Subject: Crawler to go with our cable reels

We supply reels and control units to builders of sewer inspection vans. They now want the machine at the end of the cable from us too: a crawler that carries a camera and lights through the pipe. We expect 200 a year.

It must work in round pipes of 400 to 600 mm bore and keep the camera within 30 mm of the pipe's axis. The operator must see the wall at any clock position, look at least 120 degrees away from straight ahead, and see behind when reversing. A 0.5 kg accessory rides beside the camera. We may want it for smaller pipes later; please leave a way for that.

One man handles it at the manhole, so 18 kg at most, and no longer than 500 mm as it goes down. He lowers it on a rope. It should travel at 20 m/min and pull 80 N of cable drag. It will roll off 50 mm ledges. If it dies in the pipe, the reel drags it out, and the cable's connection must hold 4,450 N.

It stands under up to 10 m of dirty water (IP68). Vans also test it on the floor, lights on, at 40 °C.

Our cable is fixed: 305 m long, 7.2 mm thick, with an aramid braid, two 0.75 mm² supply cores, a CAN pair and a video pair. The control unit gives 120 V DC, earth-free, at 180 W continuous, and has the emergency stop. Surface locators listen at 512 Hz.

This is a premium product. Reliability and repair count for more than price, but we will not pay for moulds or casting tools at this number. You are a machine shop, so plan for cutting from stock, with little hand fitting.

## Design

**What the pipe fixes**

I start with the wheels, because they set the camera's height. A 165 mm tyre puts the axles 82.5 mm above the ground and the belly at 47.5 mm. With the tyres on a 210 mm track the machine is about 251 mm wide. In a 400 mm pipe the outer shoulders of the tyres touch about 122 mm from the centre line and lift the machine some 37 mm above the invert. With its axis 182 mm above the tyres' ground line, the lowered camera then sits at 219 mm, 19 mm above the pipe's axis. In a 600 mm pipe it must rise to about 278 mm, so it needs a lift.

A single arm would tip the camera as it rises. The pan could correct that only while its axis lies level. A telescopic column keeps the camera level, but its sliding seal would work in grit and its tube would cut through the electronics bay. I choose a parallelogram with 220 mm between pivots. It swings from 10.5 to 85.5 degrees above level, which lifts the camera by 220 × (0.997 − 0.182) = 179 mm, to 361 mm. Its housings need no sliding seal.

**Driving with a wheel in the air**

Tracks would pull well, but they trap stones, while wheels can be changed for smaller ones. Four wheel motors would lose a quarter of the torque whenever one wheel hangs free. I use one motor a side and a gear train that joins that side's axles: three gears of 50 teeth and two idlers of 55, module 1. The centres are 52.5 mm apart and the axles 105 mm. The middle axles stay bare under these tyres, but they leave the body and carry key seats, so three smaller wheels a side can follow.

The motors are 114 mm long and the bay is 48 mm wide, so they lie lengthwise, side by side, and drive the rear axles through 15:30 bevel gears. Each gearmotor gives 2.2 N m at 90 rpm. After the bevel pair I count on 4 N m a side at 265 degrees a second. That is 8 / 0.0825 = 97 N at the treads and 23 m/min. An electric clutch sits between each motor and its 66:1 gearhead, where the torque is small: 2.2 / 66 = 0.033 N m before losses, against the clutch's 0.15. With the clutches off, the reel can drag the machine without turning the motors.

The ledge sizes the bearings. The wheel's centre is 105 mm from the middle, and the bearing centres are at 29 and 46 mm. The outer bearing therefore takes (105 − 29) / 17 = 4.5 times the wheel load. A 16004 bears 4.4 kN static, so one wheel may take 980 N. I estimate 560 to 970 N for a 50 mm drop, which leaves 1%; bearings with more capacity must be worked out. At 980 N the 12 mm axle end sees 980 × 55 / 170 = 317 MPa at its shoulder, so the axles are tempered 420 stainless, which yields near 600; the notch and fatigue are still to be worked out. Their seal tracks must be hardened and ground, because grit under a lip would score soft steel; the model lacks this so far.

**The lift**

The hollow rear arm is driven and holds its own motor and board. Two front arms and two side links complete the parallelogram. The head's weight asks for about 5.2 N m when lowered. A 0.8 N m gearmotor turns a single-start worm on a 28-tooth bronze wheel. At about half efficiency that gives 0.8 × 28 × 0.5 = 11 N m; I rate it at 10. A spur stage would need a brake. The worm's lead angle, atan(1.25 / 15) = 4.8 degrees, should hold the height without one. Two 75 N gas springs outweigh the head and keep the gear play on one side.

The worm wheel is fixed and the worm walks round it. Its shaft has two 9 mm squares, pressed into broached holes in the two rails, so the anchor has no play. Tilt sensors in arm and carriage give the angle, and no homing run is needed.

**Looking all round**

Two crossed axes cover the wall: endless rotation about the pipe and a pan of 135 degrees each way. Rotation needs a slip ring, but a cable loop would force the operator to unwind. Both axes use the same small 0.125 N m gearmotor. Gear stages of 3:1 and 55:15 give about 0.35 and 0.4 N m. Tolerance rings slip at 0.7 N m, so a knock puts 0.23 N m on the motor's gears, of 0.25 at peak; the rings' scatter must be measured. The roll runs in one crossed roller bearing, which takes tilting loads in 8 mm of length.

The camera's 40 mm shaft plugs into the head and is held by two cone-point screws, so a damaged camera is changed whole. One lamp sits above it and one below. Four blanked M3 threads in the upper lamp take the accessory. One rear camera looks out of this lamp and another out of the tail.

**Keeping water out and holding the cable**

Carriage, lift and camera are filled with nitrogen. The carriage's covers close on 2 mm cord in 1.55 mm grooves, a squeeze of 22%. Each axle leaves through a pressure seal with a dirt lip, behind a V-ring.

The cable's braid is splayed and potted in a cone of the plug. The plug screws to a block that swivels upward by 90 degrees, which shortens the machine for the manhole. At 4,450 N the block's two bushes, each with 4.4 mm of full contact, see 4,450 / (2 × 12 × 4.4) = 42 MPa, against 75 allowed. The four M3 socket screws see 4,450 / 20.1 = 221 MPa, against 450 for A2-70. If the bond between potting and plug carries all the pull, it sees about 6.6 MPa in shear. If it fails, the taper's 35 mm² see 125 MPa, about what epoxy bears, so I need a wider cone.

For lowering, a sling holds the front, while a wire loop at the tail or the cable holds the rear.

**Supply and wiring**

The supply cores are about 15 ohms out and back. At 1.5 A the crawler gets 97 V; a 2.3 A peak would leave it 85 V, but the control board does not let the current rise so far. An isolating converter accepts 43 to 160 V and makes a steady 45 V for the drives, so speed does not fall with cable length. It also keeps supply current out of the video ground. It hangs under an aluminium saddle that leads its heat and the motors' into the body.

Power, CAN and video leave the carriage through a front socket, cross to the arm in an outside cable with M8 plugs, and pass through the hollow upper pivot to the head. The outside cable will be damaged first, and it unplugs. A 512 Hz sonde sits on the top plate.

**Making 200 a year**

Nothing here should need a new mould, if the makers of tyres and contact inserts confirm it. The body, arm, head and fork are milled from 6061, which is light and carries heat. Shafts, pins and flanges are turned, mostly from stainless bar. Rails, front arms and side links are laser-cut 304, with their eyes finished on the mill or in a jig. The bottom plate is 3 mm 304, because stones and broken pipe will scrape it. Bearings, seals, motors, bevel gears, the worm wheel and the tyres are bought.

Assembly begins with idler pins, axles and gears in the body, closed by the side plates. The motors go in from below on one cradle, and the boards from above. The lift is built aside, plugs into the front and is screwed to the body's sides. Camera, upper lamp, wheels and cable come last. With the wheels, their keys and the flanges off, a side plate comes off by hand, since its bearings slide in their seats.

**Check against the brief**

- Pipes of 400 to 600 mm: met. The camera is about 19 mm off axis at 400 mm and on axis at 600. The tail loop tops out near 336 mm above the invert.
- View: met, endless rotation and 135 degrees each way, with two rear cameras.
- Length: met, 451 mm from the tilted camera's corner to the rear tyres, plug folded up.
- Mass: 14.5 kg is my figure, but a sum over the drawn pieces comes nearer 16. Both are under 18; to be weighed.
- Speed: met, 23 m/min on a flat floor and about 21.6 in a 400 mm pipe, where the tyres roll on their shoulders at 78 mm radius.
- Pull: the motors give 97 N before seal drag, which must stay below 17. On a flat floor 80 N needs a grip of 80 / 142 = 0.56, which grease in the pipe may not allow. So the tyres have silicon carbide grit bonded into the tread, out over the shoulders that bear on the pipe. To be tested on greased pipe, beside a plain tread; ballast up to the 18 kg limit would still need 80 / 177 = 0.45, and would add to the ledge load.
- Ledge, 4,450 N, IP68 and lamps at 40 °C: to be tested. The potting cone, once widened, is what I would pull first. The gas must stay above the 1 bar of 10 m, and its pressure isn't set yet.
- Accessory: met; 0.5 kg adds 1.1 N m to the lift. Near the bottom the head then outweighs the gas springs by about 0.3 N m, so the gear play can change sides there.
- Supply: met at 180 W continuous. Short peaks would draw 2.3 A, or 276 W, so the control board slows the motors under heavy load and the crawler never draws more than 1.5 A. This costs speed at obstacles but not torque.
- Smaller pipes later: the axles can take smaller wheels, which are not designed. The axle ends stand 144 mm apart, which bars pipes below about 200 mm, and the lamp's top, 157 mm above the axles, needs a lower head and lift before that.
- Lowering: the loop breaks at 3.2 kN, against 177 N for 18 kg; the sling still needs a rating.
- Locating: 512 Hz sonde fitted; range to be tested.
- Cost: not costed.

I accept some weak spots. The gearheads' loose tangs cost about 2 degrees of play at the wheels. The worm holds only while its friction stays above about 0.08, yet it needs the right grease to reach its torque. That stays open: if the lift creeps, its motor needs a brake. The sling's eyes turn on their studs without bushes.

The tread holds up the crawler's release until 80 N has been pulled on greased pipe.

design.py (build123d, millimetres) builds the pieces and their assembly, and ends with product, the parts list, where each made piece names the folder of its shop programs. Its other words: bodies: what moves as one, the first standing still; joins: how the copies of a body hold; joints: a tree, each at 0 in the pose drawn; stops: copies that meet at the end of a range; loops: pins that close a linkage; couples: gears, screws, belts and cables; rolls: how it runs on the floor; cables: drawn only; order: each copy with the way it comes from, and how far; show: about six seconds of the product at work; along: threaded on before the wire is fixed; yearly: how many are made in a year; spec: the ratings, loads, sizes and flows of such a product; drives: what moves each axis; tools: tool points with their payload; harnesses: wires and cables with their ends, holds and runs, cut to length. Part 1 of 4:

FILE: design.py
"""Tethered sewer inspection crawler: six-axle carriage, parallelogram lift, pan-and-rotate camera and two lamps. It faces -y."""
import math
from functools import cache

from build123d import *


SIDES = (1, -1)
CLEAR = {1.6: 1.8, 2: 2.4, 3: 3.4, 4: 4.5, 5: 5.5, 6: 6.6}  # ISO 273 clearance holes
RUN, TIGHT, BOND = 0.04, 0.04, 0.1  # off a running shaft; on a pressed one; off a bonded insert
CORD, CORD_W, CORD_H, CORD_LAND = 2, 2.6, 1.55, 1.2  # cover seal, its groove, and the land inside it
FINE_CORD, FINE_CORD_W, FINE_CORD_H, CHEEK_LAND = 1, 1.3, 0.76, 0.2  # the same in the camera
GASKET, GASKET_GAP, LAND_D = 1, 0.75, 5  # 40 Shore A; the cover is screwed down on lands of that height
LEAD_IN, PEG = 0.4, 1.5  # a side, at the mouth of a bore; the peg that clocks a contact insert
SNUG = 0.01  # k6 on a bearing's journal; half of it under 10 mm
EDGE_BREAK = 0.3  # on the body, which is too large to tumble
DOWEL_SLOT = (3.6, 3.02)  # the second dowel of a pair lies in a slot that points to the first
TANG, TANG_SLOT = 3 - RUN, 3.15  # the gearheads' tangs float in their slots, and so pass on torque only

# Wheels
TYRE_D, TYRE_W, TRACK, GROOVES, TREAD = 165, 41, 210, 44, 1.8
BEAD_D, BEAD_W, RIM_D, RIM_LIP, RIM_WEB, DISH_D, PILOT_D = 84, 30, 95, 2.5, 6.5, 62, 22
SPACER_D, SPACER_NOSE, SPACER_X, SPACER_END = 40, 58, 60, 86
AXLE_Z = TYRE_D / 2

# Carriage, from the middle of the front axle
PITCH = 105
AXLES, IDLERS, WHEELS = (0, PITCH, 2 * PITCH), (PITCH / 2, 1.5 * PITCH), (0, 2 * PITCH)
BODY_X, SIDE_X, NOSE, TAIL, BELLY, ROOF, SIDE_Z = 39, 50, -32, 276, -35, 43.5, 35
BAY_X, DECK, DECK_TOP, TOP_T, BOTTOM_T = 24, 13.5, 17.5, 3, 3  # bays and deck
BOARD_BAY, MOTOR_BAY, TOP_PLATE, BOTTOM_PLATE = (-18, 222), (2, 235), (36, -28, 231), (35, -7, 240)
GEAR_X, GEAR_W, GEAR_HUB, AXLE_TEETH, IDLER_TEETH = 33, 8, 26, 50, 55  # module 1
GEAR_FACE, IDLER_PIN_X = GEAR_X + GEAR_W, BAY_X + 2
IDLER_JOURNALS = [(8.03, IDLER_PIN_X, GEAR_X - 0.5), (7.98, GEAR_X - 0.5, GEAR_FACE + 5)]  # s6 in the body, f7 in the bush
AXLE_D, AXLE_COLLAR, AXLE_END, WHEEL_SCREW = 12, 24, 72, 5
WHEEL_KEY_X, SPACER_KEYWAY = 65.5, 13  # the key's seat leaves a bare axle's V-ring an unbroken band to seal on
JOURNAL_D, BEARING_D, BEARING_W, BEARING_RELIEF = 20, 42, 8, 32  # bearing 16004, 4.4 kN static: enough for 980 N on one wheel
INNER_X, OUTER_X, GEAR_KEYWAY = GEAR_X - BEARING_W, GEAR_FACE + 1, JOURNAL_D / 2 + 1.8
SEAL_D, SEAL_W, SEAL_X = 22, 6, OUTER_X + BEARING_W + 0.5
FLANGE_D, FLANGE_X, FLANGE_FACE, FLANGE_END, FLANGE_NOSE, FLANGE_SKIRT = 59, 48.5, 52.4, 57.5, 28, 42
AXLE_JOURNALS = [(JOURNAL_D + SNUG, INNER_X, GEAR_FACE), (JOURNAL_D + SNUG, OUTER_X, OUTER_X + BEARING_W), (AXLE_D - RUN / 2, SEAL_X, AXLE_END)]
MOTOR_X, MOTOR_D, DRIVE_MOTOR_L, CRADLE_Y, CRADLE_L, CRADLE_Z = 12, 22, 114, 144, 36, -15
BEVEL, PINION_TEETH, CROWN_TEETH, BEVEL_FACE, CROWN_X, CROWN_BORE, CROWN_KEY = 1.25, 15, 30, 7, 11, 10, 12  # module first
PINION_BORE, PINION_PIN, PINION_SEAT, PINION_BEARINGS = 8, 24.7, 19, (7, CRADLE_L - 4.5)  # bearings 698 and F698
PINION_JOURNALS = [(PINION_BORE + SNUG / 2, *ends) for ends in ((PINION_BEARINGS[0], PINION_BEARINGS[0] + 6), (PINION_BEARINGS[1], AXLES[2] - CRADLE_Y - 14))]
CRADLE_SCREWS, CRADLE_DOWELS = (12, 31), [(19.5, 10), (-19.5, 31)]
SADDLE_Y, SADDLE_L, SADDLE_X, SADDLE_Z, SADDLE_SCREWS = 59, 58, 18.5, -17, (-15, 25)
BRICK_H, BRICK_EAR, BRICK_SCREWS = 12.7, 7.5, [(s * 13.1, t * 23.6) for s in SIDES for t in SIDES]  # DOSA quarter brick
SOCKET_D, SOCKET_Z, FRONT_PEG, TETHER_FLANGE, TETHER_KEY, LOCK_PIN = 16, 30.5, (6, 0), 4, (0, -9), (0, -13.7)
SWIVEL_Y, SWIVEL_X, SWIVEL_R, SWIVEL_L, PIN_SEAT, PIN_STEP, WAY_X, WAY_L = 261, 15, 14, 30, 31, 17.9, -21.5, 44
SOCKET_COLLAR, PLUG_COLLAR, INSERT_SEAT, INSERT_KEY, SOCKET_KEY_AT, SOCKET_RECESS = 15.6, 11.8, 1.5, 3, (0, -6.2), 1.2  # seats and keys of the tether's inserts
TETHER_D, PLUG_NOSE, BARREL_END, GLAND_THREAD, GLAND_END, SLEEVE_END = 7.2, -7, 58, (59.5, 64), 75, 150
POTTING_CONE, FILL_Z, SLEEVE_COLLAR = (12, 24), 7, 4
REAR_Y, SHELF, REAR_EYE_X, REAR_EYE_Z = 232, 21.5, 19.5, 32.5
LOOP_X, LOOP_Y, LOOP_Z, LOOP_LEAN, LOOP_ROPE, TERMINAL_D, LOOP_SEAT = 29, 252, 15.5, 3, 2.5, 6, 33.5
SWIVEL_BUSH, PIN_NOSE, PIN_L = (14, 5), 11, 24.5  # the bush's seat; the seal's bore behind it
PIN_RINGS = ((PIN_NOSE, -22.7), (12, -14.6), (13, -3.5))  # bore and place of the O-rings along each swivel pin
SONDE_Y, SONDE_D, SONDE_H = 30, 36, 10
CONTROL_BOARD, CONVERTER_BOARD, BOARD_W, BOARD_Z = (22, 152), (160, 212), 45, 20.5

# Front block
BLOCK_Y, RECESS_X, RECESS_Z, RECESS_DEPTH = -52, 28, (7.5, 27.5), 16
BOSS_X, BOSS_Y, BOSS_Z, RISER_Y, LINK_X, LINK_Z = 34, (-39.5, -18), (47, 60.5), -35.5, 25, 54

# Lift: a parallelogram
ARM_L, ARM_LOW, ARM_SWING = 220, 10.5, 75
HEAD_Y, CAMERA_Z, FRONT_EYE, REAR_EYE = -57, 182, (22, 14), (57, 21)  # the eyes from the middle of the socket's mouth
REACH, RISE = ARM_L * math.cos(math.radians(ARM_LOW)), ARM_L * math.sin(math.radians(ARM_LOW))
FRONT_FOOT, REAR_FOOT = ((HEAD_Y + y + REACH, CAMERA_Z + z - RISE - AXLE_Z) for y, z in (FRONT_EYE, REAR_EYE))
RAIL_T, TIE_ROD, STRUT_ROD, SLING, SLING_THREAD = 4, (120, 53), (187, 53.5), (60, 57.5), (-11, -3)
RAIL_X, LINK_CABLE, CLIP_Z = BODY_X + RAIL_T, 3.6, 8
MOUNTS, NOSE_SCREWS = [(45, 40), (200, 40)], [(-38.5, 30.5), (-38.5, -3)]
FRONT_ARM_X, EYE_T, SHANK_T, SIDE_LINK_X, SIDE_LINK_T = 36.5, 10, 4, 44.5, 5
ARM_X, ARM_Z, ARM_END, SEAM, FOOT_END, TONGUE_X, TONGUE_TO = 20, (4, 38), -185, -26, 24, 10, 20
WORM_MODULE, WORM_D, WORM_TEETH, WORM_SPAN, WORM_SEAT, WORM_SEAT_W = 1.25, 15, 28, 14, 22, 7  # bearings 708 A
WHEEL_BORE, WHEEL_X, HUB_X, WORM_CAP_T, FOOT_TOP, CONE_D = 39, 8, 16, 3, 40, 48
CONE_SEAL, PIVOT_SQUARE, SQUARE_R = 18, 9, 0.5
FLANGE_DOWEL_R, FLANGE_DOWEL_HOLE = 9.5, 2.1  # the motor flange's rim centres it; its dowel only keeps it from turning
STOP_R, STOP_ANGLE, STOP_PIN = 12, 225, 4  # the lift's top stop
WORM_Z, WORM_LEAD, WORM_TIP, WORM_THREAD, WORM_END = (WORM_D + WORM_MODULE * WORM_TEETH) / 2, math.pi * WORM_MODULE, 0.83, 10, 23.5
TONGUE_LEAN, SLOT_LEAN, LIFT_VALVE = math.degrees(math.atan2(TONGUE_TO, ARM_L + ARM_END)), 55, (-165, 26)
LID_Y, LID_Z, LID_T, WELL, WELL_FLOOR, ARM_SOCKET = -116, 34.25, 3, (-179, -123), 8, (-116, -3.5)
LIFT_MOTOR_L, LIFT_BOARD_Y, LIFT_BOARD = 70, -156, (24, 40)
STRUT_X, STRUT_EYE, STRUT_L, STRUT_STROKE, STUD_PLATE_T = 27.25, (-95, 17), 130, 45, 2
HEAD_X, HEAD_BELLY, COVER_Y, COVER_T, POCKET_X, CONTACT_Z, LOCK_Y, KEY_ANGLE = 26, -32, 29.5, 4, 15, -9, 13.5, 113
PORT_Y, LAMP_WAY = 33, (-10.5, -26)
LAMP_PORT, LAMP_PEG, DRAIN_Y, LOCK_DRAW, DIMPLE_R = (LAMP_WAY[0], 4.5), 3.4, 41, 0.3, 18.2

# Lamps, from the middle optic's face
LAMP_Y, LAMP_Z, LOW_LAMP_Z, LAMP_L, LAMP_H, LAMP_ARC, LAMP_STEP, OPTIC_D, LAMP_FLOOR = -60, 227.5, 129, 68, 24, 93, 14.6, 19, 9.5
LAMP_BANDS = ((20, 0), (58, 0.5), (LAMP_L, 1))  # the top steps down twice: to where, and how far

# Camera, from the crossing of its axes
PAN_Y, ROLL, PAN, PAN_RANGE = -126, 4.5, 27, 135
SHAFT_D, SHAFT_L, COLLAR_D, COLLAR_L, PLATE_D, PLATE_SEAT = 40, 43, 43, 9.3, 37.8, -40.1
RING_THREAD, RING_FLANGE = (4.2, 7.6), (COLLAR_L + 0.3, 12.7)  # M38 x 0.75
ROLL_SEAT, ROLL_FACE, BULKHEAD = -4, 4, (-12, -24)  # both sides of the bearing, and of the wall that carries the motor
FORK_GAP, FORK_X, FORK_H, FORK_NOSE, BASE_Y, CHEEK_X, HUB_D = 17.8, 22.3, 20.5, 16.5, (33, 54), 27.6, 24
EYE_X, EYE_D, EYE_FACE, EYE_BACK, EYE_WALL, BEZEL_D, GLASS_D = 17.5, 43, 24, 16.5, 13, 26, 17.6
FACE_T, FACE_WALL, BEZEL_SINK, BEZEL_T, GLASS_T, CAP_T, CAP_PILOT = 5, 1.2, 0.4, 1.6, 3, 2.5, 1.5
FINE, MOTOR_TEETH, ROLL_TEETH, PAN_IDLER_TEETH, PAN_TEETH = 0.4, 15, 45, 34, 55  # module and teeth
ROLL_MOTOR = FINE * (MOTOR_TEETH + ROLL_TEETH) / 2
PAN_IDLERS = [FINE * (PAN_TEETH + k * PAN_IDLER_TEETH) / 2 for k in (1, 3)]
PAN_MOTOR = PAN_IDLERS[1] + FINE * (PAN_IDLER_TEETH + MOTOR_TEETH) / 2
MICRO_L, ENCODER_L, MOUNT_T, MOUNT_Y = 24.5, 5, 1.5, (34.5, 50.5)  # N20 gear motors
MICRO_SHAFT, MICRO_FLAT = 3, 2.5  # the N20's D-shaft, and its size across the flat
BROACH_PILOT = 2 * MICRO_FLAT - MICRO_SHAFT  # in the pinions: the round hole that just reaches the flat
PAN_STOP, PAN_STOP_R = PAN_RANGE + 2, 10
TOP_FIELD, SIDE_FIELD = (-5.8, 5.8, 5), (7.2, 20, -6)  # light windows: from x, to x, from z
CAMERA_BOARD_Y, CAMERA_BOARD_FLAT, INDICATOR, CAMERA_VALVE = 49, 14.3, (-8.5, 41), (6.5, 41)


def polar(r, degrees):
    return r * math.cos(math.radians(degrees)), r * math.sin(math.radians(degrees))


def bolt_circle(d, count, first=0):
    return [polar(d / 2, first + 360 * k / count) for k in range(count)]


# Hole patterns
SIDE_SCREWS = [(s * y, t * z) for y, z in ((25, 29), (80, 29), (131, 22)) for s in SIDES for t in SIDES]
TOP_SCREWS = [(s * 31.5, y) for s in SIDES for y in range(-20, 221, 40)]
BOTTOM_SCREWS = [(s * 30.6, y) for s in SIDES for y in (18, 73, 123, 178, 230)]  # between the gears
FLANGE_SCREWS, RIM_SCREWS, MOTOR_SCREWS = bolt_circle(51, 4, 0), bolt_circle(33, 5, 36), bolt_circle(15, 3, 90)
CONE_SCREWS, SPINDLE_SCREWS, BEZEL_SCREWS, PIN_SCREWS = bolt_circle(CONE_D - 4.4, 4, 45), bolt_circle(38, 4, 45), bolt_circle(21, 6), bolt_circle(18, 2, 90)
TETHER_SCREWS = [(s * 11.5, t * 10.5) for s in SIDES for t in SIDES]
CONTROL_SCREWS = [(s * 18, y) for s in SIDES for y in (CONTROL_BOARD[0] + 4.5, CONTROL_BOARD[1] - 10)]
CONVERTER_SCREWS = [(18, CONVERTER_BOARD[0] + 4.5)] + [(s * 18, CONVERTER_BOARD[0] + 26.5) for s in SIDES]
SONDE_SCREWS, STUD_SCREWS = [(s * 12, 0) for s in SIDES], [(s * 7.5, 0) for s in SIDES]
LID_SCREWS = [(s * 14.5, y) for s in SIDES for y in (ARM_END + 4, LID_Y - 4.5)]
LIFT_BOARD_SCREWS, ARM_BOLTS = [(0, -15.5), (0, 16.5)], [(s * 16.3, WORM_Z) for s in SIDES]
COVER_SCREWS, COVER_DOWELS = [(37, -27), (40, 15), (64, 6)], [(33.5, 17), (43, -21)]
LAMP_SCREWS, FOOT_SCREWS, BLANKS = ([(s * x, y) for x, y in half for s in SIDES] for half in ([(14, 43)], [(19, 16)], [(7, 52), (21, 52)]))
CHEEK_SCREWS, HUB_SCREWS = ([(y, t * z) for y, z in half for t in SIDES] for half in ([(21, 12), (42, 13.5)], [(2, 14.5)]))
MICRO_SCREWS, MOUNT_SCREWS = [(0, s * 4.5) for s in SIDES], [(48.2, s * 3.5) for s in SIDES]
CAP_SCREWS = [(s * 15.2, t * 11) for s in SIDES for t in SIDES]
ZOOM_SCREWS = [(0, 6), (0, -6)]
LEDS = [polar(r, 90 + a) for r, a in ((15, -77), (16.5, -52), (16.7, -35), (16.7, -12), (16.7, 0), (16.7, 12), (16.7, 35), (16.5, 52), (15, 77))]
LAMP_PADS, LIGHT_PADS = (11.7, 1.5), (0, 14.6)
OPTICS = [(x, z - LAMP_ARC) for x, z in (polar(LAMP_ARC, 90 + k * LAMP_STEP) for k in (1, 0, -1))]
LOOP = [(LOOP_X, 3), (LOOP_X, 68, 25), (18, 105, 25), (17, 143, 25), (25, 163, 25), (21, 189, 15), (9, 200, 12)]  # one half


# Sketch planes. Points on them are (y, z), (x, z) and (x, y); depths count along +x, -y and +z.
on_x, on_z = Plane.YZ.offset, Plane.XY.offset


def on_y(y):
    return Plane.XZ.offset(-y)


def outline(plane, corners):
    """A polygon; a third number rounds that corner."""
    points, bends = [Vector(*c[:2]) for c in corners], []
    for k, (c, p) in enumerate(zip(corners, points)):
        a, b = ((q - p).normalized() for q in (points[k - 1], points[(k + 1) % len(points)]))
        half = math.radians(a.get_angle(b)) / 2
        bends.append([p + a * (c[2] / math.tan(half)), p + (a + b).normalized() * (c[2] / math.sin(half) - c[2]), p + b * (c[2] / math.tan(half))] if len(c) > 2 else [p])
    edges = [Edge.make_three_point_arc(*bend) for bend in bends if len(bend) > 1] + [Edge.make_line(a[-1], b[0]) for a, b in zip(bends, bends[1:] + bends[:1])]
    with BuildSketch(plane) as s:
        add(Face(Wire(edges)))
    return s.sketch


def box_corners(u0, u1, v0, v1, r=0):
    return [(u, v, r) if r else (u, v) for u, v in ((u0, v0), (u1, v0), (u1, v1), (u0, v1))]


def mirrored(half):
    """The corners of an outline that is alike on both sides of its second axis."""
    return half + [(-c[0], *c[1:]) for c in reversed(half)]


def pad(plane, corners, depth, mode=Mode.ADD):
    extrude(outline(plane, corners) if isinstance(corners, list) else plane * corners, amount=depth, dir=plane.z_dir, mode=mode)


def pocket(plane, corners, depth):
    pad(plane, corners, depth, Mode.SUBTRACT)


def bosses(plane, points, d, depth, mode=Mode.ADD):
    with BuildSketch(plane) as s:
        with Locations(*points):
            Circle(d / 2)
    extrude(s.sketch, amount=depth, dir=plane.z_dir, mode=mode)


def holes(plane, points, d, depth):
    bosses(plane, points, d, depth, Mode.SUBTRACT)


def drilling(plane, at, d, depth):
    """A hole with its 118 degree point."""
    holes(plane, [at], d, depth)
    with Locations(plane * Pos(*at, depth) * Rot(0 if depth > 0 else 180, 0, 0)):
        Cone(d / 2, 0, 0.3 * d, align=(Align.CENTER, Align.CENTER, Align.MIN), mode=Mode.SUBTRACT)


def countersinks(plane, points, m, depth):
    """Clearance holes with seats for ISO 10642 heads; M1.6 for ISO 7046."""
    holes(plane, points, CLEAR[m], depth)
    with Locations(*[plane * Pos(*p) * Rot(0 if depth > 0 else 180, 0, 0) for p in points]):
        Cone(sunk_head(m), m / 2, sunk_head(m) - m / 2, align=(Align.CENTER, Align.CENTER, Align.MIN), mode=Mode.SUBTRACT)


def sunk_head(m):
    return 1.5 if m < 2 else 1.12 * m


def bores(plane, points, d, depth):
    """Holes with a 30 degree lead-in, for seals, bearings and pins."""
    holes(plane, points, d, depth)
    with Locations(*[plane * Pos(*p) * Rot(0 if depth > 0 else 180, 0, 0) for p in points]):
        Cone(d / 2 + LEAD_IN, d / 2, LEAD_IN / math.tan(math.radians(30)), align=(Align.CENTER, Align.CENTER, Align.MIN), mode=Mode.SUBTRACT)


def turned(profile, mode=Mode.ADD):
    """Revolves corners (diameter, z) about z; a third number chamfers that corner."""
    corners, points = [Vector(c[0] / 2, c[1]) for c in profile], []
    for k, (c, p) in enumerate(zip(profile, corners)):
        points += [p + (q - p).normalized() * c[2] for q in (corners[k - 1], corners[(k + 1) % len(corners)])] if len(c) > 2 else [p]
    revolve(outline(Plane.XZ, [(p.X, p.Y) for p in points]), Axis.Z, mode=mode)


def groove(d, root, z0, z1):
    return [(d, z0), (root, z0), (root, z1), (d, z1)]


def slot(length, width, at=(0, 0), angle=0):
    with BuildSketch() as s:
        with Locations(at):
            SlotOverall(length, width, rotation=angle)
    return s.sketch


def dowel_seats(plane, pair, depth):
    """A reamed hole for the first 3 mm dowel, and a slot for the second."""
    (u0, v0), (u1, v1) = pair
    holes(plane, pair[:1], 3, depth)
    pocket(plane, slot(*DOWEL_SLOT, pair[1], math.degrees(math.atan2(v1 - v0, u1 - u0))), depth)


def key_seat(d, width, length, z):
    """DIN 6885 seat, P9, on the +x side of a shaft along z."""
    pocket(on_x(d / 2 - 0.6 * width), slot(length, width - TIGHT / 2, (0, z), 90), width)


def half_tooth(module, teeth, r, backlash):
    """Half the angle, in degrees, of a 20 degree involute tooth at radius r."""
    pitch, involute = module * teeth / 2, lambda a: math.tan(a) - a
    base = pitch * math.cos(math.radians(20))
    return math.degrees((math.pi * module / 2 - backlash) / (2 * pitch) + involute(math.radians(20)) - involute(math.acos(min(1, base / r))))


def toothed(module, teeth, backlash):
    """A spur gear's outline, with a tooth on +x."""
    pitch = module * teeth / 2
    root, tip = pitch - 1.25 * module, pitch + module
    foot = max(root, pitch * math.cos(math.radians(20)))
    radii = (foot, (foot + tip) / 2, tip)
    half, edges = [half_tooth(module, teeth, r, backlash) for r in radii], []
    for a in (360 * k / teeth for k in range(teeth)):
        for s in SIDES:
            edges.append(Edge.make_three_point_arc(*[polar(r, a + s * h) for r, h in zip(radii, half)]))
            if foot > root:
                edges.append(Edge.make_line(polar(root, a + s * half[0]), polar(foot, a + s * half[0])))
        edges.append(Edge.make_line(polar(tip, a - half[2]), polar(tip, a + half[2])))
        edges.append(Edge.make_line(polar(root, a + half[0]), polar(root, a + 360 / teeth - half[0])))
    return Face(Wire(edges))


def grown(sketch, amount):
    with BuildSketch() as s:
        add(sketch)
        offset(amount=amount)
    return s.sketch


def cord_groove(plane, opening, way):
    pocket(plane, grown(opening, CORD_LAND + CORD_W) - grown(opening, CORD_LAND), way * CORD_H)


# ---------------------------------------------------------------- Standard parts

def make_screw(kind, m, length):
    """cap: ISO 4762; button: ISO 7380-1; flange: ISO 7380-2; flat: ISO 10642; set: ISO 4026; cone: ISO 4027."""
    cap = {1.6: 3, 2: 3.8, 3: 5.5, 4: 7, 5: 8.5, 6: 10, 8: 13}[m] / 2
    dome = [(0.95 * m, 0.16 * m), (0.7 * m, 0.55 * m, 0.5 * m), (0, 0.55 * m)]
    head = {"cap": [(m / 2, 0), (cap, 0), (cap, m, 0.1 * m), (0, m)], "button": [(m / 2, 0), (0.95 * m, 0), *dome],
            "flange": [(m / 2, 0), (1.18 * m, 0), (1.18 * m, 0.16 * m), *dome], "flat": [(m / 2, m / 2 - sunk_head(m)), (sunk_head(m), 0), (0, 0)]}.get(kind, [(m / 2, 0), (0, 0)])
    tip = (0.375 if kind == "cone" else 0.1) * m
    with BuildPart() as p:
        revolve(outline(Plane.XZ, [(0, -length), (m / 2 - tip, -length), (m / 2, tip - length), *head]), Axis.Z)
        pocket(on_z(head[-1][1]), bolt_circle((0.92 if kind == "cap" else 0.6) * m, 6), -0.38 * m)
    return p.part


def make_ring(bore, d, length):
    with BuildPart() as p:
        turned([(bore, 0), (d, 0), (d, length), (bore, length)])
    return p.part


def make_bearing(bore, d, width):
    """Inner and outer ring."""
    split = bore + 0.32 * (d - bore)
    return make_ring(bore, split, width), make_ring(split + 0.4, d, width)


def make_circlip(root, thickness, lug, back, hole, wide, gap):
    """DIN 471, sprung into its groove."""
    r, x = root / 2, (gap + wide) / 2
    with BuildPart() as p:
        with BuildSketch() as s:
            with Locations((0, 0.2 * back)):
                Circle(r + 0.8 * back)
            with Locations((-x, -0.6 * r), (x, -0.6 * r)):
                Rectangle(wide, r + lug, align=(Align.CENTER, Align.MAX))
            Circle(r + lug, mode=Mode.INTERSECT)
            Circle(r, mode=Mode.SUBTRACT)
            Rectangle(gap, r + 2 * lug, align=(Align.CENTER, Align.MAX), mode=Mode.SUBTRACT)
            fillet(s.vertices(), 0.15 * back)
            with Locations(*[(side * x, -math.sqrt((r + lug - hole) ** 2 - x ** 2)) for side in SIDES]):
                Circle(hole / 2, mode=Mode.SUBTRACT)
        extrude(amount=thickness)
    return p.part


def make_o_ring(bore, cord):
    with BuildPart() as p:
        Torus((bore + cord) / 2, cord / 2)
    return p.part


def make_cord(opening, cord=CORD, out=CORD_LAND + CORD_W / 2):
    """An O-ring laid in the groove round an opening."""
    path = grown(opening, out).face().outer_wire()
    with BuildPart() as p:
        with BuildSketch(Plane(path @ 0, z_dir=path % 0)):
            Circle(cord / 2)
        sweep(path=path)
    return p.part


def make_lip_seal(shaft, seat, width):
    bore, d = shaft - 0.4, seat + 0.2
    with BuildPart() as p:
        turned([(bore, 0), (bore + 2, 0), (bore + 2, width - 1.2), (d - 2, width - 1.2), (d - 2, 0), (d, 0), (d, width), (bore + 0.6, width), (bore, 1)])
    return p.part


def make_axle_seal():
    """DIN 3760 AS. The sprung lip faces the gas fill at z = 0; grease is packed between it and the dirt lip."""
    bore, d, w = AXLE_D - 0.4, SEAL_D + 0.2, SEAL_W
    with BuildPart() as p:
        turned([(13.6, 0.6), (16, 0.6), (16, w - 2), (d - 3, w - 2), (d - 3, 0), (d, 0), (d, w, 0.4), (bore + 0.2, w), (bore + 0.2, w - 0.4), (14, w - 1.4), (14, w - 2.2), (bore, 1.6)])
        with Locations((0, 0, 2)):
            Torus(8.1, 0.5)
    return p.part


def make_v_ring(seat, height, width):
    """Type A at its fitted width; the lip runs on z = 0."""
    bore, d = seat - 0.6, seat + 2 * height
    with BuildPart() as p:
        turned([(bore, 1.3), (seat + 2, 1.3), (d - 2, -0.4), (d, -0.4), (seat + 4, 2.2), (d, 2.2), (d - 2, width), (bore, width)])
    return p.part


def make_flanged_bush(length):
    """8 x 10 with a flange of 15 x 1, as pressed into an H7 bore."""
    with BuildPart() as bush:
        with Locations((0, 0, 1 - length)):
            Cylinder(5, length, align=(Align.CENTER, Align.CENTER, Align.MIN))
        chamfer(bush.edges().filter_by(GeomType.CIRCLE).sort_by(Axis.Z)[0], 0.8, 0.8 * math.tan(math.radians(30)), reference=bush.faces().filter_by(GeomType.CYLINDER)[0])
        Cylinder(7.5, 1, align=(Align.CENTER, Align.CENTER, Align.MIN))
        Cylinder(4, 3 * length, mode=Mode.SUBTRACT)
        rims = bush.edges().filter_by(GeomType.CIRCLE)
        chamfer(rims.group_by(Axis.Z)[-1].sort_by(SortBy.RADIUS)[0], 0.3)
        fillet(rims.group_by(Axis.Z)[-1].sort_by(SortBy.RADIUS)[-1], 0.2)
    return bush.part


def make_key(d, width, length):
    with BuildPart() as p:
        pad(on_x(d / 2 - 0.6 * width), slot(length, width, angle=90), width)
    return p.part


def make_gearmotor(length, *seams):
    """The seams part gearhead, clutch and motor."""
    with BuildPart() as p:
        turned([(0, -length), (MOTOR_D, -length, 0.5), *[c for z in seams for c in groove(MOTOR_D, MOTOR_D - 1, z - 1, z)], (MOTOR_D, 0), (10, 0), (10, 2), (6.1, 2), (6.1, -6), (0, -6)])
        holes(on_z(0), MOTOR_SCREWS, 2, -5)
    return p.part


def make_gearmotor_shaft(length):
    """6 mm, ending in a 3 mm tang."""
    with BuildPart() as p:
        turned([(0, -6), (6, -6), (6, length, 0.3), (0, length)])
        for s in SIDES:
            pocket(on_z(4.2), box_corners(-4, 4, s * TANG / 2, s * 4), length)
    return p.part


def make_flanged_ring():
    """The outer ring of an F698."""
    with BuildPart() as p:
        add(make_bearing(PINION_BORE, PINION_SEAT, 6)[1])
        turned([(PINION_SEAT, 4.5), (22, 4.5), (22, 6), (PINION_SEAT, 6)])
    return p.part


def make_brick():
    """z = 0 is its base plate."""
    with BuildPart() as p:
        pad(on_z(0), box_corners(-SADDLE_X, SADDLE_X, -SADDLE_L / 2, SADDLE_L / 2, 2), -BRICK_H)
        holes(on_z(0), BRICK_SCREWS, CLEAR[3], -BRICK_H)
        holes(on_z(-BRICK_EAR), BRICK_SCREWS, 6.5, -BRICK_H)
    return p.part


def bevel_teeth(teeth, mate, hub):
    """A straight bevel gear with its apex at the origin, its hub toward +z and a gap on +x."""
    angle, cone = math.atan2(teeth, mate), BEVEL * math.hypot(teeth, mate) / 2
    inner, virtual = 1 - BEVEL_FACE / cone, teeth / math.cos(angle)

    def at(height, scale=1.0):
        return BEVEL * scale * (teeth / 2 + height * math.cos(angle)), BEVEL * scale * (mate / 2 - height * math.sin(angle))

    rim = [at(-2, inner), at(1, inner), at(1), at(-2)]
    turned([(2 * r, z) for r, z in rim] + hub)
    flank = [polar(virtual / 2 + h, 180 / virtual - half_tooth(1, virtual, virtual / 2 + h, 0.1)) for h in (-1.25, -0.4, 0.2, 1.3)]
    gap = flank + [(u, -v) for u, v in reversed(flank)]
    ends = [Wire.make_polygon([(at(u - virtual / 2, f)[0], BEVEL * v * f, at(u - virtual / 2, f)[1]) for u, v in gap]) for f in (inner - 0.02, 1.02)]
    with PolarLocations(0, teeth):
        add(Solid.make_loft(ends, ruled=True), mode=Mode.SUBTRACT)


def make_bevel_pinion():
    end = AXLES[2] - CRADLE_Y - PINION_BEARINGS[1] - 6
    with BuildPart() as p:
        bevel_teeth(PINION_TEETH, CROWN_TEETH, [(14.3, 21), (16, 21), (16, end - 1), (11, end - 0.5), (11, end), (PINION_BORE, end), (PINION_BORE, 13.2)])
        holes(on_x(-9), [(0, PINION_PIN)], 3, 18)
    return p.part


def make_bevel_wheel():
    face, back = CROWN_X - MOTOR_X, INNER_X - MOTOR_X
    with BuildPart() as p:
        bevel_teeth(CROWN_TEETH, PINION_TEETH, [(15, 11.6), (15, back), (CROWN_BORE, back), (CROWN_BORE, face), (17.5, face), (17.5, 7.7)])
        pocket(on_z(0), box_corners(0, CROWN_BORE / 2 + 1.4, -1.5, 1.5), back)
    return p.part


def make_micro_motor(encoder=0):
    """N20: a 10 x 12 x 9 spur gearbox on a flat can."""
    with BuildPart() as p:
        bosses(on_z(0), [(0, 0)], 12, -MICRO_L - encoder)
        pad(on_z(0), box_corners(-5, 5, -7, 7), -MICRO_L - encoder, Mode.INTERSECT)
        pad(on_z(0), box_corners(-5, 5, -6, 6, 0.4), -9)
        bosses(on_z(0), [(0, 0)], 4 - RUN, 0.7)
        holes(on_z(-2), [(0, 0)], 3.1, 3)
        holes(on_z(0), MICRO_SCREWS, 1.6, -2.2)
    return p.part


def d_section(play=0.0):
    """The N20's D-shaft, its flat toward +x."""
    with BuildSketch() as s:
        Circle((MICRO_SHAFT - play) / 2)
        split(bisect_by=on_x(MICRO_FLAT - (MICRO_SHAFT + play) / 2), keep=Keep.BOTTOM)
    return s.sketch


def make_micro_shaft():
    with BuildPart() as p:
        bosses(on_z(-2), [(0, 0)], MICRO_SHAFT - RUN, 3)
        pad(on_z(1), d_section(RUN), 4)
    return p.part


def make_screw_in(m, length, head):
    """A fitting with a threaded stem below z = 0."""
    with BuildPart() as p:
        turned([(0, -length), (m, -length), (m, 0), *head])
    return p.part


def make_insert(d, length, peg, seal=None):
    """A contact insert. z = 0 is its back, from which a peg stands; seal: the place of a groove for a 1 mm O-ring."""
    with BuildPart() as p:
        turned([(0, 0), (d - BOND, 0), *(groove(d - BOND, d - 1.6, seal - 0.65, seal + 0.65) if seal else []), (d - BOND, length, 0.3), (0, length)])
        bosses(on_z(0), [peg], PEG - RUN, -PEG)
    return p.part


def make_front_socket():
    """z = 0 is the board bay's front wall. The flange lies on that wall and stands on the deck."""
    with BuildPart() as p:
        bosses(on_z(0), [(0, 0)], SOCKET_D - BOND, BOARD_BAY[0] - NOSE - 8)
        pad(on_z(0), box_corners(-12, 12, DECK_TOP - SOCKET_Z, 10), -2)
    return p.part


def contact_block():
    return slot(16, 12, (0, CONTACT_Z))


def make_head_socket():
    with BuildPart() as p:
        pad(on_y(0), grown(contact_block(), -BOND / 2), -3.3)
        bosses(on_y(0), [(x, CONTACT_Z + z) for x, z in bolt_circle(7, 6)], 1.5, 0.1)  # the spring pins, pressed home by the camera's plate
    return p.part


def make_spring_pin(d, length):
    """ISO 8752, as fitted."""
    with BuildPart() as p:
        turned([(d - 1, -length / 2), (d, -length / 2, 0.2), (d, length / 2, 0.2), (d - 1, length / 2)])
        pocket(on_z(-length / 2), box_corners(0, d, -0.15, 0.15), length)
    return p.part


def make_lock_nut():
    """ISO 7040 M5."""
    with BuildPart() as p:
        turned([(5, 0), (9.2, 0, 0.55), (9.2, 4.7, 0.55), (7.5, 4.7), (7.5, 6.2, 0.5), (5, 6.2)])
        pad(on_z(0), bolt_circle(8 / math.cos(math.pi / 6), 6), 7, Mode.INTERSECT)
    return p.part


def make_cable_clip():
    with BuildPart() as p:
        bosses(on_x(-3.5), [(0, 0)], 12.4, 7)
        pad(on_y(4), box_corners(-3.5, 3.5, 0, CLIP_Z + 2.8), 8)
        holes(on_x(-3.5), [(0, 0)], 10 - 2 * TIGHT, 7)
        holes(on_y(7), [(0, CLIP_Z)], LINK_CABLE, 14)
        pocket(on_y(4), box_corners(-1.1, 1.1, CLIP_Z, CLIP_Z + 3), 8)
    return p.part


def make_valve_cap():
    with BuildPart() as p:
        add(make_screw_in(5, 5, [(12, 0), (11, 1), (7, 1), (7, 6, 0.4), (0, 6)]))
        holes(on_z(1.5), bolt_circle(7.2, 16), 0.7, 5)
    return p.part


def make_slotted_plug():
    with BuildPart() as p:
        add(make_screw_in(8, 6, [(11, 0), (11, 1.6, 0.5), (0, 1.6)]))
        pocket(on_z(1.6), box_corners(-0.6, 0.6, -6, 6), -1.1)
    return p.part


def make_lock_pin():
    """A spring plunger, its nose out."""
    with BuildPart() as p:
        turned([(0, 0), (3 + TIGHT, 0, 0.3), (3 + TIGHT, 7.5, 0.2), (1.5, 7.5), (1.5, 8.35, 0.4), (0, 8.35)])
    return p.part


def make_rest_pad():
    with BuildPart() as p:
        turned([(0, 0), (12, 0), (12, 3, 0.8), (0, 3)])
    return p.part


def make_sonde():
    with BuildPart() as p:
        turned([(0, 0), (29.4, 0), (29.4, 1.2), (33.6, 1.2), (33.6, 0), (SONDE_D, 0), (SONDE_D, SONDE_H, 1.5), (0, SONDE_H)])
        holes(on_z(0), SONDE_SCREWS, 3, 6)
    return p.part


def make_strut_tube():
    """The eye is at the origin, its pin along x; the rod leaves toward +z."""
    with BuildPart() as p:
        turned([(0, 4.5), (3.8, 4.5), (3.8, 8), (8, 8), (8, 15), (12, 15, 1.5), (12, 76, 1.5), (4.06, 76), (4.06, 21 + STRUT_STROKE), (9, 21 + STRUT_STROKE), (9, 18), (0, 18)])
        bosses(on_x(-2), [(0, 0)], 11, 4)
        holes(on_x(-2), [(0, 0)], 6, 4)
    return p.part


def make_strut_piston():
    end = STRUT_L - 18 - STRUT_STROKE
    with BuildPart() as p:
        turned([(0, 4.5), (3.9, 4.5), (4, 7), (4, end - 3), (8.9, end - 3), (8.9, end), (0, end)])
        bosses(on_x(-2), [(0, 0)], 11, 4)
        holes(on_x(-2), [(0, 0)], 6, 4)
    return p.part


def make_optic():
    with BuildPart() as p:
        turned([(0, 2), (5, 2), (6, 0), (OPTIC_D, 0), (OPTIC_D, 2), (17, 2), (14, 5.5), (9, LAMP_FLOOR - 1.6), (6, LAMP_FLOOR - 1.6), (6, 5), (0, 5)])
    return p.part


def make_rear_light():
    with BuildPart() as p:
        bosses(on_z(0), [(0, 0)], 13 - BOND, 4.5)
        bosses(on_z(4.5), bolt_circle(6.6, 3, -90), 5, 1.5)
    return p.part


def make_slip_ring():
    with BuildPart() as p:
        turned([(0, 0), (12, 0), (12, 3), (10 - BOND, 3), (10 - BOND, 15), (6, 15), (6, 2), (0, 2)])
    return p.part


def make_zoom_block():
    with BuildPart() as p:
        pad(on_y(EYE_BACK - CAP_PILOT), box_corners(-8, 8, -10, 10, 1), 25)
        bosses(on_y(-10), [(0, 0)], 13.5, 8.7)
        holes(on_y(EYE_BACK - CAP_PILOT), ZOOM_SCREWS, 2, 5)
    return p.part


# ---------------------------------------------------------------- Wheels

def make_tyre():
    """Its bead is stretched over the rim and squeezed between the lips. The mould's seam runs round the crown."""
    r, w, bead = TYRE_D / 2, TYRE_W / 2, BEAD_W / 2 + 0.5
    half = [(bead, BEAD_D / 2 - 1), (bead, RIM_D / 2 + 0.2), (w - 1, RIM_D / 2 + 2, 3), (w + 0.3, 62, 20), (w - 1.5, r - 5, 8), (6, r, 25), (0.3, r), (0.3, r - 0.3)]
    wave = [(2.5, 0, 0.7), (6, 0, 1), (9, 1.4, 1.1), (13, 0, 1.2), (17, 0.2, 1.4), (23, 0.8, 1.5)]  # a groove: across, along, half its width
    with BuildPart() as notch:
        pad(on_x(r - 16), [(y + v, z) for z, y, v in wave] + [(y - v, z) for z, y, v in reversed(wave)], 18)
        pocket(on_y(5), [(r - TREAD, 0), (r - TREAD - 0.5, 6), (r - TREAD - 2.6, 13), (r - 7.5, 17), (r - 15, w + 1), (r - 15, w + 3), (0, w + 3), (0, 0)], 10)
    with BuildPart() as p:
        revolve(outline(Plane.XZ, [(c[1], c[0], *c[2:]) for c in mirrored(half)]), Axis.Z)
        add([Rot(0, 0, 180 * (k + 0.5) / GROOVES) * Rot(180 * (k % 2), 0, 0) * notch.part for k in range(2 * GROOVES)], mode=Mode.SUBTRACT)
    return p.part


def make_rim():
    """One half of the split rim; z = 0 is the wheel's middle."""
    seat, face = BEAD_W / 2, BEAD_W / 2 + RIM_LIP
    with BuildPart() as p:
        turned([(PILOT_D, 0, 0.5), (BEAD_D, 0, 1), (BEAD_D, seat), (RIM_D, seat, 0.5), (RIM_D, face, 1), (DISH_D, face, 0.5), (DISH_D, RIM_WEB), (PILOT_D, RIM_WEB, 0.6)])
        holes(on_z(0), RIM_SCREWS, CLEAR[4], RIM_WEB)
    return p.part


def make_spacer():
    """z counts from the carriage's middle. The V-ring runs on its nose."""
    seat, end = TRACK / 2 - RIM_WEB, TRACK / 2 + RIM_WEB
    with BuildPart() as p:
        turned([(AXLE_D, SPACER_NOSE, 0.5), (SPACER_D - 3.2, SPACER_NOSE, 0.3), (SPACER_D - 3.2, SPACER_X), (SPACER_D, SPACER_X, 1.5), (SPACER_D, SPACER_END), (DISH_D - 0.4, SPACER_END, 0.5),
                (DISH_D - 0.4, SPACER_END + 3, 0.5), (42, SPACER_END + 3), (42, seat, 0.5), (PILOT_D - RUN, seat), (PILOT_D - RUN, end, 0.8), (12, end, 0.5), (12, AXLE_END + 9),
                (CLEAR[WHEEL_SCREW], AXLE_END + 9), (CLEAR[WHEEL_SCREW], AXLE_END), (AXLE_D, AXLE_END)])
        pocket(on_z(SPACER_NOSE), slot(9.8, 4, (4.9, 0)), SPACER_KEYWAY)
        holes(on_z(seat), RIM_SCREWS, 4, -10)
    return p.part


def seal_carrier(boss):
    """z counts from the carriage's middle. It is centred on the outer bearing and leaves it 0.2 of end play; its end wall keeps the seal in against the gas fill."""
    floor, wall = OUTER_X + BEARING_W + 0.2, SEAL_X + SEAL_W
    with BuildPart() as p:
        turned([(BEARING_D, FLANGE_X, 0.2), (FLANGE_D, FLANGE_X, 0.3), (FLANGE_D, FLANGE_FACE, 0.3), (boss, FLANGE_FACE), (boss, FLANGE_END, 0.3), (AXLE_D + 0.6, FLANGE_END), (AXLE_D + 0.6, wall),
                (SEAL_D, wall), (SEAL_D, SEAL_X + 0.8), (SEAL_D + 0.6, SEAL_X), (BEARING_RELIEF, SEAL_X), (BEARING_RELIEF, floor), (BEARING_D, floor)])
        countersinks(on_z(FLANGE_FACE), FLANGE_SCREWS, 3, FLANGE_X - FLANGE_FACE)
    return p.part


def make_middle_flange():
    """Its V-ring sits on the bare axle."""
    return seal_carrier(FLANGE_NOSE)


def make_axle_flange():
    """The V-ring sits on its nose, and its skirt keeps rag and stones off the ring."""
    with BuildPart() as p:
        add(seal_carrier(FLANGE_SKIRT))
        turned(box_corners(FLANGE_NOSE, FLANGE_SKIRT - 3, FLANGE_FACE, FLANGE_END), Mode.SUBTRACT)
    return p.part


# ---------------------------------------------------------------- Carriage

def make_axle(driven=False):
    """z counts from the carriage's middle. The collar lies between gear and outer bearing."""
    (journal, inner, _), (_, _, outer), (nose, _, _) = AXLE_JOURNALS
    end = [(0, CROWN_X - 2), (CROWN_BORE, CROWN_X - 2, 0.3), *groove(CROWN_BORE, 9.6, CROWN_X - 1.1, CROWN_X), (CROWN_BORE, inner)] if driven else [(0, inner)]  # DIN 471 groove
    with BuildPart() as p:
        turned([*end, (journal, inner, 0.5), *groove(journal, AXLE_COLLAR, GEAR_FACE, OUTER_X), (journal, outer, 0.5), (nose, outer, 0.4), (nose, AXLE_END, 0.8), (0, AXLE_END)])
        holes(on_z(AXLE_END), [(0, 0)], WHEEL_SCREW, -10.5)
        key_seat(JOURNAL_D, 4, 7, GEAR_X + GEAR_W / 2)
        key_seat(AXLE_D, 4, 10, WHEEL_KEY_X)
        if driven:
            key_seat(CROWN_BORE, 3, CROWN_KEY, CROWN_X + 1 + CROWN_KEY / 2)
    return p.part


def make_drive_axle():
    return make_axle(True)

def make_axle_gear():
    with BuildPart() as p:
        pad(on_z(0.5), toothed(1, AXLE_TEETH, 0.06), GEAR_W - 1)
        turned([(0, 0), (GEAR_HUB, 0), (GEAR_HUB, GEAR_W), (0, GEAR_W)])
        turned([(0, 0), (JOURNAL_D + 0.8, 0), (JOURNAL_D, 0.4), (JOURNAL_D, GEAR_W - 0.4), (JOURNAL_D + 0.8, GEAR_W), (0, GEAR_W)], Mode.SUBTRACT)
        pocket(on_z(0), box_corners(0, GEAR_KEYWAY, -2, 2), GEAR_W)  # DIN 6885 keyway
    return p.part


def make_idler():
    with BuildPart() as p:
        pad(on_z(0), toothed(1, IDLER_TEETH, 0.06), GEAR_W - 1)
        turned([(0, 0), (12.8, 0), (12, 0.4), (12, GEAR_W - 1.4), (12.8, GEAR_W - 1), (0, GEAR_W - 1)], Mode.SUBTRACT)
    return p.part


def make_idler_pin():
    """z counts from the carriage's middle. The bush closes to 8 H7 in the idler, and runs with 0.013 to 0.043 of play."""
    (seat, start, step), (journal, _, end) = IDLER_JOURNALS
    with BuildPart() as p:
        turned([(0, start), (seat, start, 0.5), (seat, step - 0.5), (journal, step), (journal, end, 0.5), (0, end)])
    return p.part


@cache
def gear_room():
    """Round the five gears of one side, from the middle axle."""
    with BuildSketch() as s:
        for places, teeth in ((AXLES, AXLE_TEETH), (IDLERS, IDLER_TEETH)):
            with Locations(*[(y - PITCH, 0) for y in places]):
                Circle(teeth / 2 + 1.5)
        fillet(s.vertices().filter_by(lambda v: abs(v.Y) > 1), 9)
    return s.sketch


def bay(span):
    return outline(Plane.XY, box_corners(-BAY_X, BAY_X, *span, 8.5))


def plate_corners(plate, gap=0.0):
    return box_corners(-plate[0] - gap, plate[0] + gap, plate[1] - gap, plate[2] + gap, 8.5 + gap)


def belly_scoop():
    """The arch under the nose."""
    with Locations(Pos(0, BLOCK_Y, -9) * Rot(-33.5, 0, 0) * Pos(0, 20, -100) * Rot(90, 0, 0)):
        Cylinder(100, 80, mode=Mode.SUBTRACT)


def make_body():
    """Its outside edges are broken on the mill; those of the seals' grooves and lands stay whole."""
    back, gap = REAR_Y + 11, SWIVEL_X + 0.25
    with BuildPart() as p:
        pad(on_x(-BODY_X), [(NOSE, BELLY + 6.5), (NOSE + 10, BELLY), (back, BELLY), (TAIL, -11, 12), (TAIL, 11.5, 12), (TAIL - 20, SHELF), (back, SHELF), (back, ROOF - 8), (back - 8, ROOF), (NOSE, ROOF)], 2 * BODY_X)
        pad(on_z(BELLY), mirrored([(BODY_X, NOSE), (BODY_X, back), (BODY_X - 5.5, TAIL)]), ROOF - BELLY, Mode.INTERSECT)
        chamfer(p.edges().filter_by(lambda e: e.center().Y > back + 1 and e.center().Z < SHELF - 1 and abs(e.center().X) > 1), 1.5)
        belly_scoop()
        # Board bay, motor bay and the deck between them
        pocket(on_z(ROOF), bay(BOARD_BAY), DECK_TOP - ROOF)
        cord_groove(on_z(ROOF), bay(BOARD_BAY), -1)
        holes(on_z(ROOF), TOP_SCREWS, 3, -8)
        pocket(on_z(BELLY), plate_corners(BOTTOM_PLATE, 0.3), BOTTOM_T)
        pocket(on_z(BELLY), bay(MOTOR_BAY), DECK - BELLY)
        cord_groove(on_z(BELLY + BOTTOM_T), bay(MOTOR_BAY), 1)
        holes(on_z(BELLY + BOTTOM_T), BOTTOM_SCREWS, 3, 7)
        for opening in (slot(36, 13, (0, 11)), box_corners(-BAY_X, BAY_X, AXLES[2] - 19, AXLES[2] + 19, 8.5)):
            pocket(on_z(DECK), opening, DECK_TOP - DECK)
        holes(on_z(DECK), CONTROL_SCREWS + CONVERTER_SCREWS, 3, DECK_TOP - DECK)
        holes(on_z(DECK), [(0, CRADLE_Y + y) for y in CRADLE_SCREWS], CLEAR[4], DECK_TOP - DECK)
        holes(on_z(DECK), [(x, CRADLE_Y + y) for x, y in CRADLE_DOWELS], 3, DECK_TOP - DECK)
        holes(on_z(DECK), [(0, SADDLE_Y + y) for y in SADDLE_SCREWS], CLEAR[3], DECK_TOP - DECK)
        # Gear rooms, bearing seats and lift mounts
        for s in SIDES:
            side = on_x(s * BODY_X)
            middle = side.shift_origin((s * BODY_X, PITCH, 0))
            pocket(middle, gear_room(), s * (GEAR_X - BODY_X))
            cord_groove(middle, gear_room(), -s)
            holes(middle, SIDE_SCREWS, 3, -s * 6.5)
            bores(on_x(s * GEAR_X), [(y, 0) for y in AXLES], BEARING_D, -s * BEARING_W)
            holes(side, [(y, 0) for y in AXLES], BEARING_RELIEF, -s * (BODY_X - BAY_X + 0.5))
            bores(on_x(s * GEAR_X), [(y, 0) for y in IDLERS], 8, -s * (GEAR_X - BAY_X - 1.8))
            holes(side, MOUNTS, 4, -s * 8.5)
            holes(on_x(s * PIN_SEAT), [(SWIVEL_Y, 0)], 24.5, s * 9)
            holes(on_x(s * PIN_SEAT), [(SWIVEL_Y + y, z) for y, z in PIN_SCREWS], 2, -s * 6)
            # The swivel's bore is stepped, so that the inner O-rings pass the wire way untouched
            bores(on_x(s * PIN_SEAT), [(SWIVEL_Y, 0)], 13, s * (PIN_STEP - PIN_SEAT))
            bores(on_x(s * PIN_STEP), [(SWIVEL_Y, 0)], 12, -s * 4)
            # A socket for each terminal of the lowering loop, and the screw that pins it
            drilling(Plane(Pos(0, LOOP_Y, LOOP_Z) * Rot(-LOOP_LEAN, 0, 0)).offset(7), (s * LOOP_X, 0), TERMINAL_D, -11.2)
            for d, x in ((6, LOOP_SEAT), (3.2, LOOP_X), (3, LOOP_SEAT - 14.5)):
                holes(side, [(LOOP_Y, LOOP_Z)], d, s * (x - BODY_X))
        holes(on_y(NOSE), [(0, SOCKET_Z)], SOCKET_D, NOSE - BOARD_BAY[0])
        chamfer(p.edges().filter_by(GeomType.CIRCLE).filter_by(lambda e: (e.arc_center - (0, NOSE, SOCKET_Z)).length < 0.01), 2 * LEAD_IN)
        # Tail: the fork for the swivel with its stop, the wire way, and the shelf for the reversing camera
        stop = SWIVEL_Y - SWIVEL_R - 0.1
        pocket(on_z(BELLY), mirrored([(4.5, stop), (4.5, stop - 5.3, 5.2), (gap, stop - 5.3, 5.2), (gap, TAIL + 1)]), ROOF - BELLY)
        drilling(on_y(TAIL), (WAY_X, 0), 6.8, WAY_L)
        holes(on_y(TAIL), [(WAY_X, 0)], 8, 8)
        pocket(on_z(SHELF), mirrored([(31, REAR_Y, 3.2), (31, back + 1)]), ROOF - SHELF)
        holes(on_y(REAR_Y), [(s * (REAR_EYE_X - 2), REAR_EYE_Z) for s in SIDES], 6.8, 13)
        holes(on_y(REAR_Y), [(0, REAR_EYE_Z)], 4, 8)
    return p.part


def make_side_plate():
    """From the middle axle; alike at both ends, so that one plate serves both sides."""
    end, axles = PITCH - NOSE, [(y - PITCH, 0) for y in AXLES]
    with BuildPart() as p:
        pad(on_x(BODY_X), mirrored([(end - 10, BELLY), (end, BELLY + 6.5), (end, SIDE_Z)]), SIDE_X - BODY_X)
        chamfer(p.faces().sort_by(Axis.X)[-1].edges().filter_by(Axis.Z, reverse=True), 2.5)
        pocket(on_x(BODY_X), gear_room(), GEAR_FACE + 0.3 - BODY_X)
        bores(on_x(GEAR_FACE + 0.3), axles, BEARING_D, SIDE_X - GEAR_FACE)
        holes(on_x(SIDE_X), axles, FLANGE_D + 0.4, FLANGE_X - SIDE_X)
        holes(on_x(FLANGE_X), axles, BEARING_D + 2 * FINE_CORD_W, -FINE_CORD_H)
        bores(on_x(GEAR_FACE + 0.3), [(y - PITCH, 0) for y in IDLERS], 8, 5.2)
        holes(on_x(BODY_X), SIDE_SCREWS, CLEAR[3], SIDE_X - BODY_X)
        holes(on_x(SIDE_X), SIDE_SCREWS, 6.2, -3.6)
        holes(on_x(FLANGE_X), [(y + u, v) for y, _ in axles for u, v in FLANGE_SCREWS], 3, -5.8)
    return p.part


def make_top_plate():
    with BuildPart() as p:
        pad(on_z(0), plate_corners(TOP_PLATE), TOP_T)
        countersinks(on_z(TOP_T), TOP_SCREWS, 3, -TOP_T)
        holes(on_z(0), [(x, SONDE_Y + y) for x, y in SONDE_SCREWS], CLEAR[3], TOP_T)
        holes(on_z(0), [(0, SONDE_Y)], 8, TOP_T)
    return p.part


def make_bottom_plate():
    with BuildPart() as p:
        pad(on_z(0), plate_corners(BOTTOM_PLATE), BOTTOM_T)
        countersinks(on_z(0), BOTTOM_SCREWS, 3, BOTTOM_T)
    return p.part


def make_motor_cradle():
    """Carries both gearheads and pinion shafts. From the motors' face, between their axes."""
    axes = [(s * MOTOR_X, 0) for s in SIDES]
    with BuildPart() as p:
        pad(on_y(0), box_corners(0.1 - BAY_X, BAY_X - 0.1, CRADLE_Z, DECK), -CRADLE_L)
        bores(on_y(CRADLE_L), axes, PINION_SEAT, CRADLE_L - 4)
        bores(on_y(0), axes, 10, -4)
        holes(on_y(0), [(x + u, -v) for x, _ in axes for u, v in MOTOR_SCREWS], CLEAR[2], -4)
        holes(on_z(DECK), [(0, y) for y in CRADLE_SCREWS], 4, -10)
        dowel_seats(on_z(DECK), CRADLE_DOWELS, -4.8)
    return p.part


def make_pinion_shaft():
    """z = 0 is the motor's face. The collar lies between the bearings, and the slot takes the gearhead's tang."""
    (d, near, collar), (_, far, end) = PINION_JOURNALS
    with BuildPart() as p:
        turned([(0, near), (d, near, 0.3), (d, collar), (10.5, collar), (10.5, far), (d, far), (d, end, 0.5), (0, end)])
        pocket(on_z(near), box_corners(-5, 5, -TANG_SLOT / 2, TANG_SLOT / 2), 5.6)
        holes(on_x(-5), [(0, AXLES[2] - CRADLE_Y - PINION_PIN)], 3, 10)
    return p.part


def make_motor_saddle():
    """Carries the motors' tails and the supply brick in heat paste, and leads their heat into the deck."""
    with BuildPart() as p:
        pad(on_y(SADDLE_L / 2), box_corners(-SADDLE_X, SADDLE_X, SADDLE_Z, DECK), SADDLE_L)
        holes(on_y(SADDLE_L / 2), [(s * MOTOR_X, 0) for s in SIDES], MOTOR_D + BOND, SADDLE_L)
        holes(on_z(DECK), [(0, y) for y in SADDLE_SCREWS], 3, -7.5)
        holes(on_z(SADDLE_Z), BRICK_SCREWS, 3, 8)
    return p.part


def make_swivel_block():
    """The square heel stops it level. The bushes take the tether's pull; the pins stay clear of the seals' bore."""
    with BuildPart() as p:
        pad(on_x(-SWIVEL_X), [(-SWIVEL_R, -SWIVEL_R), (SWIVEL_L, -SWIVEL_R), (SWIVEL_L, SWIVEL_R), (-SWIVEL_R, SWIVEL_R, SWIVEL_R)], 2 * SWIVEL_X)
        for s in SIDES:
            bores(on_x(s * SWIVEL_X), [(0, 0)], SWIVEL_BUSH[0], -s * SWIVEL_BUSH[1])
            bores(on_x(s * (SWIVEL_X - SWIVEL_BUSH[1])), [(0, 0)], PIN_NOSE, -s * SWIVEL_X)
        holes(on_y(SWIVEL_L), [(0, 0)], 10.5, SWIVEL_L)
        holes(on_y(SWIVEL_L), [(0, 0)], 19.8, SOCKET_RECESS)
        holes(on_y(SWIVEL_L), TETHER_SCREWS, 3, 9.5)
    return p.part


def make_swivel_pin():
    """z = 0 is the flange's seat."""
    step, journal, nose = PIN_STEP + 0.1 - PIN_SEAT, SWIVEL_X - SWIVEL_BUSH[1] - PIN_SEAT, PIN_NOSE - 0.2
    first, second, third = (groove(land, d - 1.6, z - 0.65, z + 0.65) for land, (d, z) in zip((nose, 12 - RUN, 13 - RUN), PIN_RINGS))
    with BuildPart() as p:
        turned([(6.8, -PIN_L, 0.6), (nose, -PIN_L, 0.4), *first, (nose, journal), (12 - RUN, journal + 0.6), *second, (12 - RUN, step), (13 - RUN, step, 0.3), *third,
                (13 - RUN, 0), (24, 0), (24, 3, 0.4), (8, 3), (8, -5), (6.8, -5)])
        holes(on_x(0), [(0, -WAY_X - PIN_SEAT)], 5.5, -7)
        countersinks(on_z(3), PIN_SCREWS, 2, -3)
    return p.part


def make_tether_socket():
    with BuildPart() as p:
        pad(on_z(0), [(0, -16.7, 6)] + mirrored([(SWIVEL_X, -SWIVEL_R, 3), (SWIVEL_X, SWIVEL_R, 3)]), TETHER_FLANGE)
        turned([(0, TETHER_FLANGE), (21.6, TETHER_FLANGE), (21.6, 7), (24, 7), (24, 17, 1), (0, 17)])  # M24 x 1.5
        turned([(0, 0), (SOCKET_COLLAR, 0), (SOCKET_COLLAR, INSERT_SEAT), (14, INSERT_SEAT), (14, 15.8), (14.8, 17), (0, 17)], Mode.SUBTRACT)  # lead-in to ISO 3601-2
        holes(on_z(0), [SOCKET_KEY_AT], INSERT_KEY, 5)
        holes(on_z(17), [TETHER_KEY], 2.1, -6)
        holes(on_z(0), [LOCK_PIN], 3, TETHER_FLANGE)
        holes(on_z(0), TETHER_SCREWS, CLEAR[3], TETHER_FLANGE)
    return p.part


def make_socket_insert():
    """z = 0 is the socket's back. Its collar is shut in between socket and swivel block, and its rib clocks it."""
    back = BOND - SOCKET_RECESS
    with BuildPart() as p:
        turned([(0, 1), (10.5, 1), (10.5, back), (SOCKET_COLLAR - BOND, back), (SOCKET_COLLAR - BOND, INSERT_SEAT), (14 - BOND, INSERT_SEAT), (14 - BOND, 9.5, 0.3), (0, 9.5)])  # 0.5 short of the plug's
        bosses(on_z(INSERT_SEAT), [SOCKET_KEY_AT], INSERT_KEY - RUN, 3)
    return p.part


def make_plug_insert():
    """Its collar seats in the barrel's nose, and its lug lies in the notch there."""
    seat, half = PLUG_NOSE + INSERT_SEAT, (INSERT_KEY - RUN) / 2
    with BuildPart() as p:
        turned([(0, PLUG_NOSE), (PLUG_COLLAR - BOND, PLUG_NOSE), (PLUG_COLLAR - BOND, seat), (10 - BOND, seat), (10 - BOND, 1, 0.3), (0, 1)])
        pad(on_z(PLUG_NOSE), box_corners(-half, half, -6.6, 0), INSERT_SEAT)
    return p.part


def potting_room():
    return [(TETHER_D + 0.2, POTTING_CONE[1]), (10, POTTING_CONE[0])]
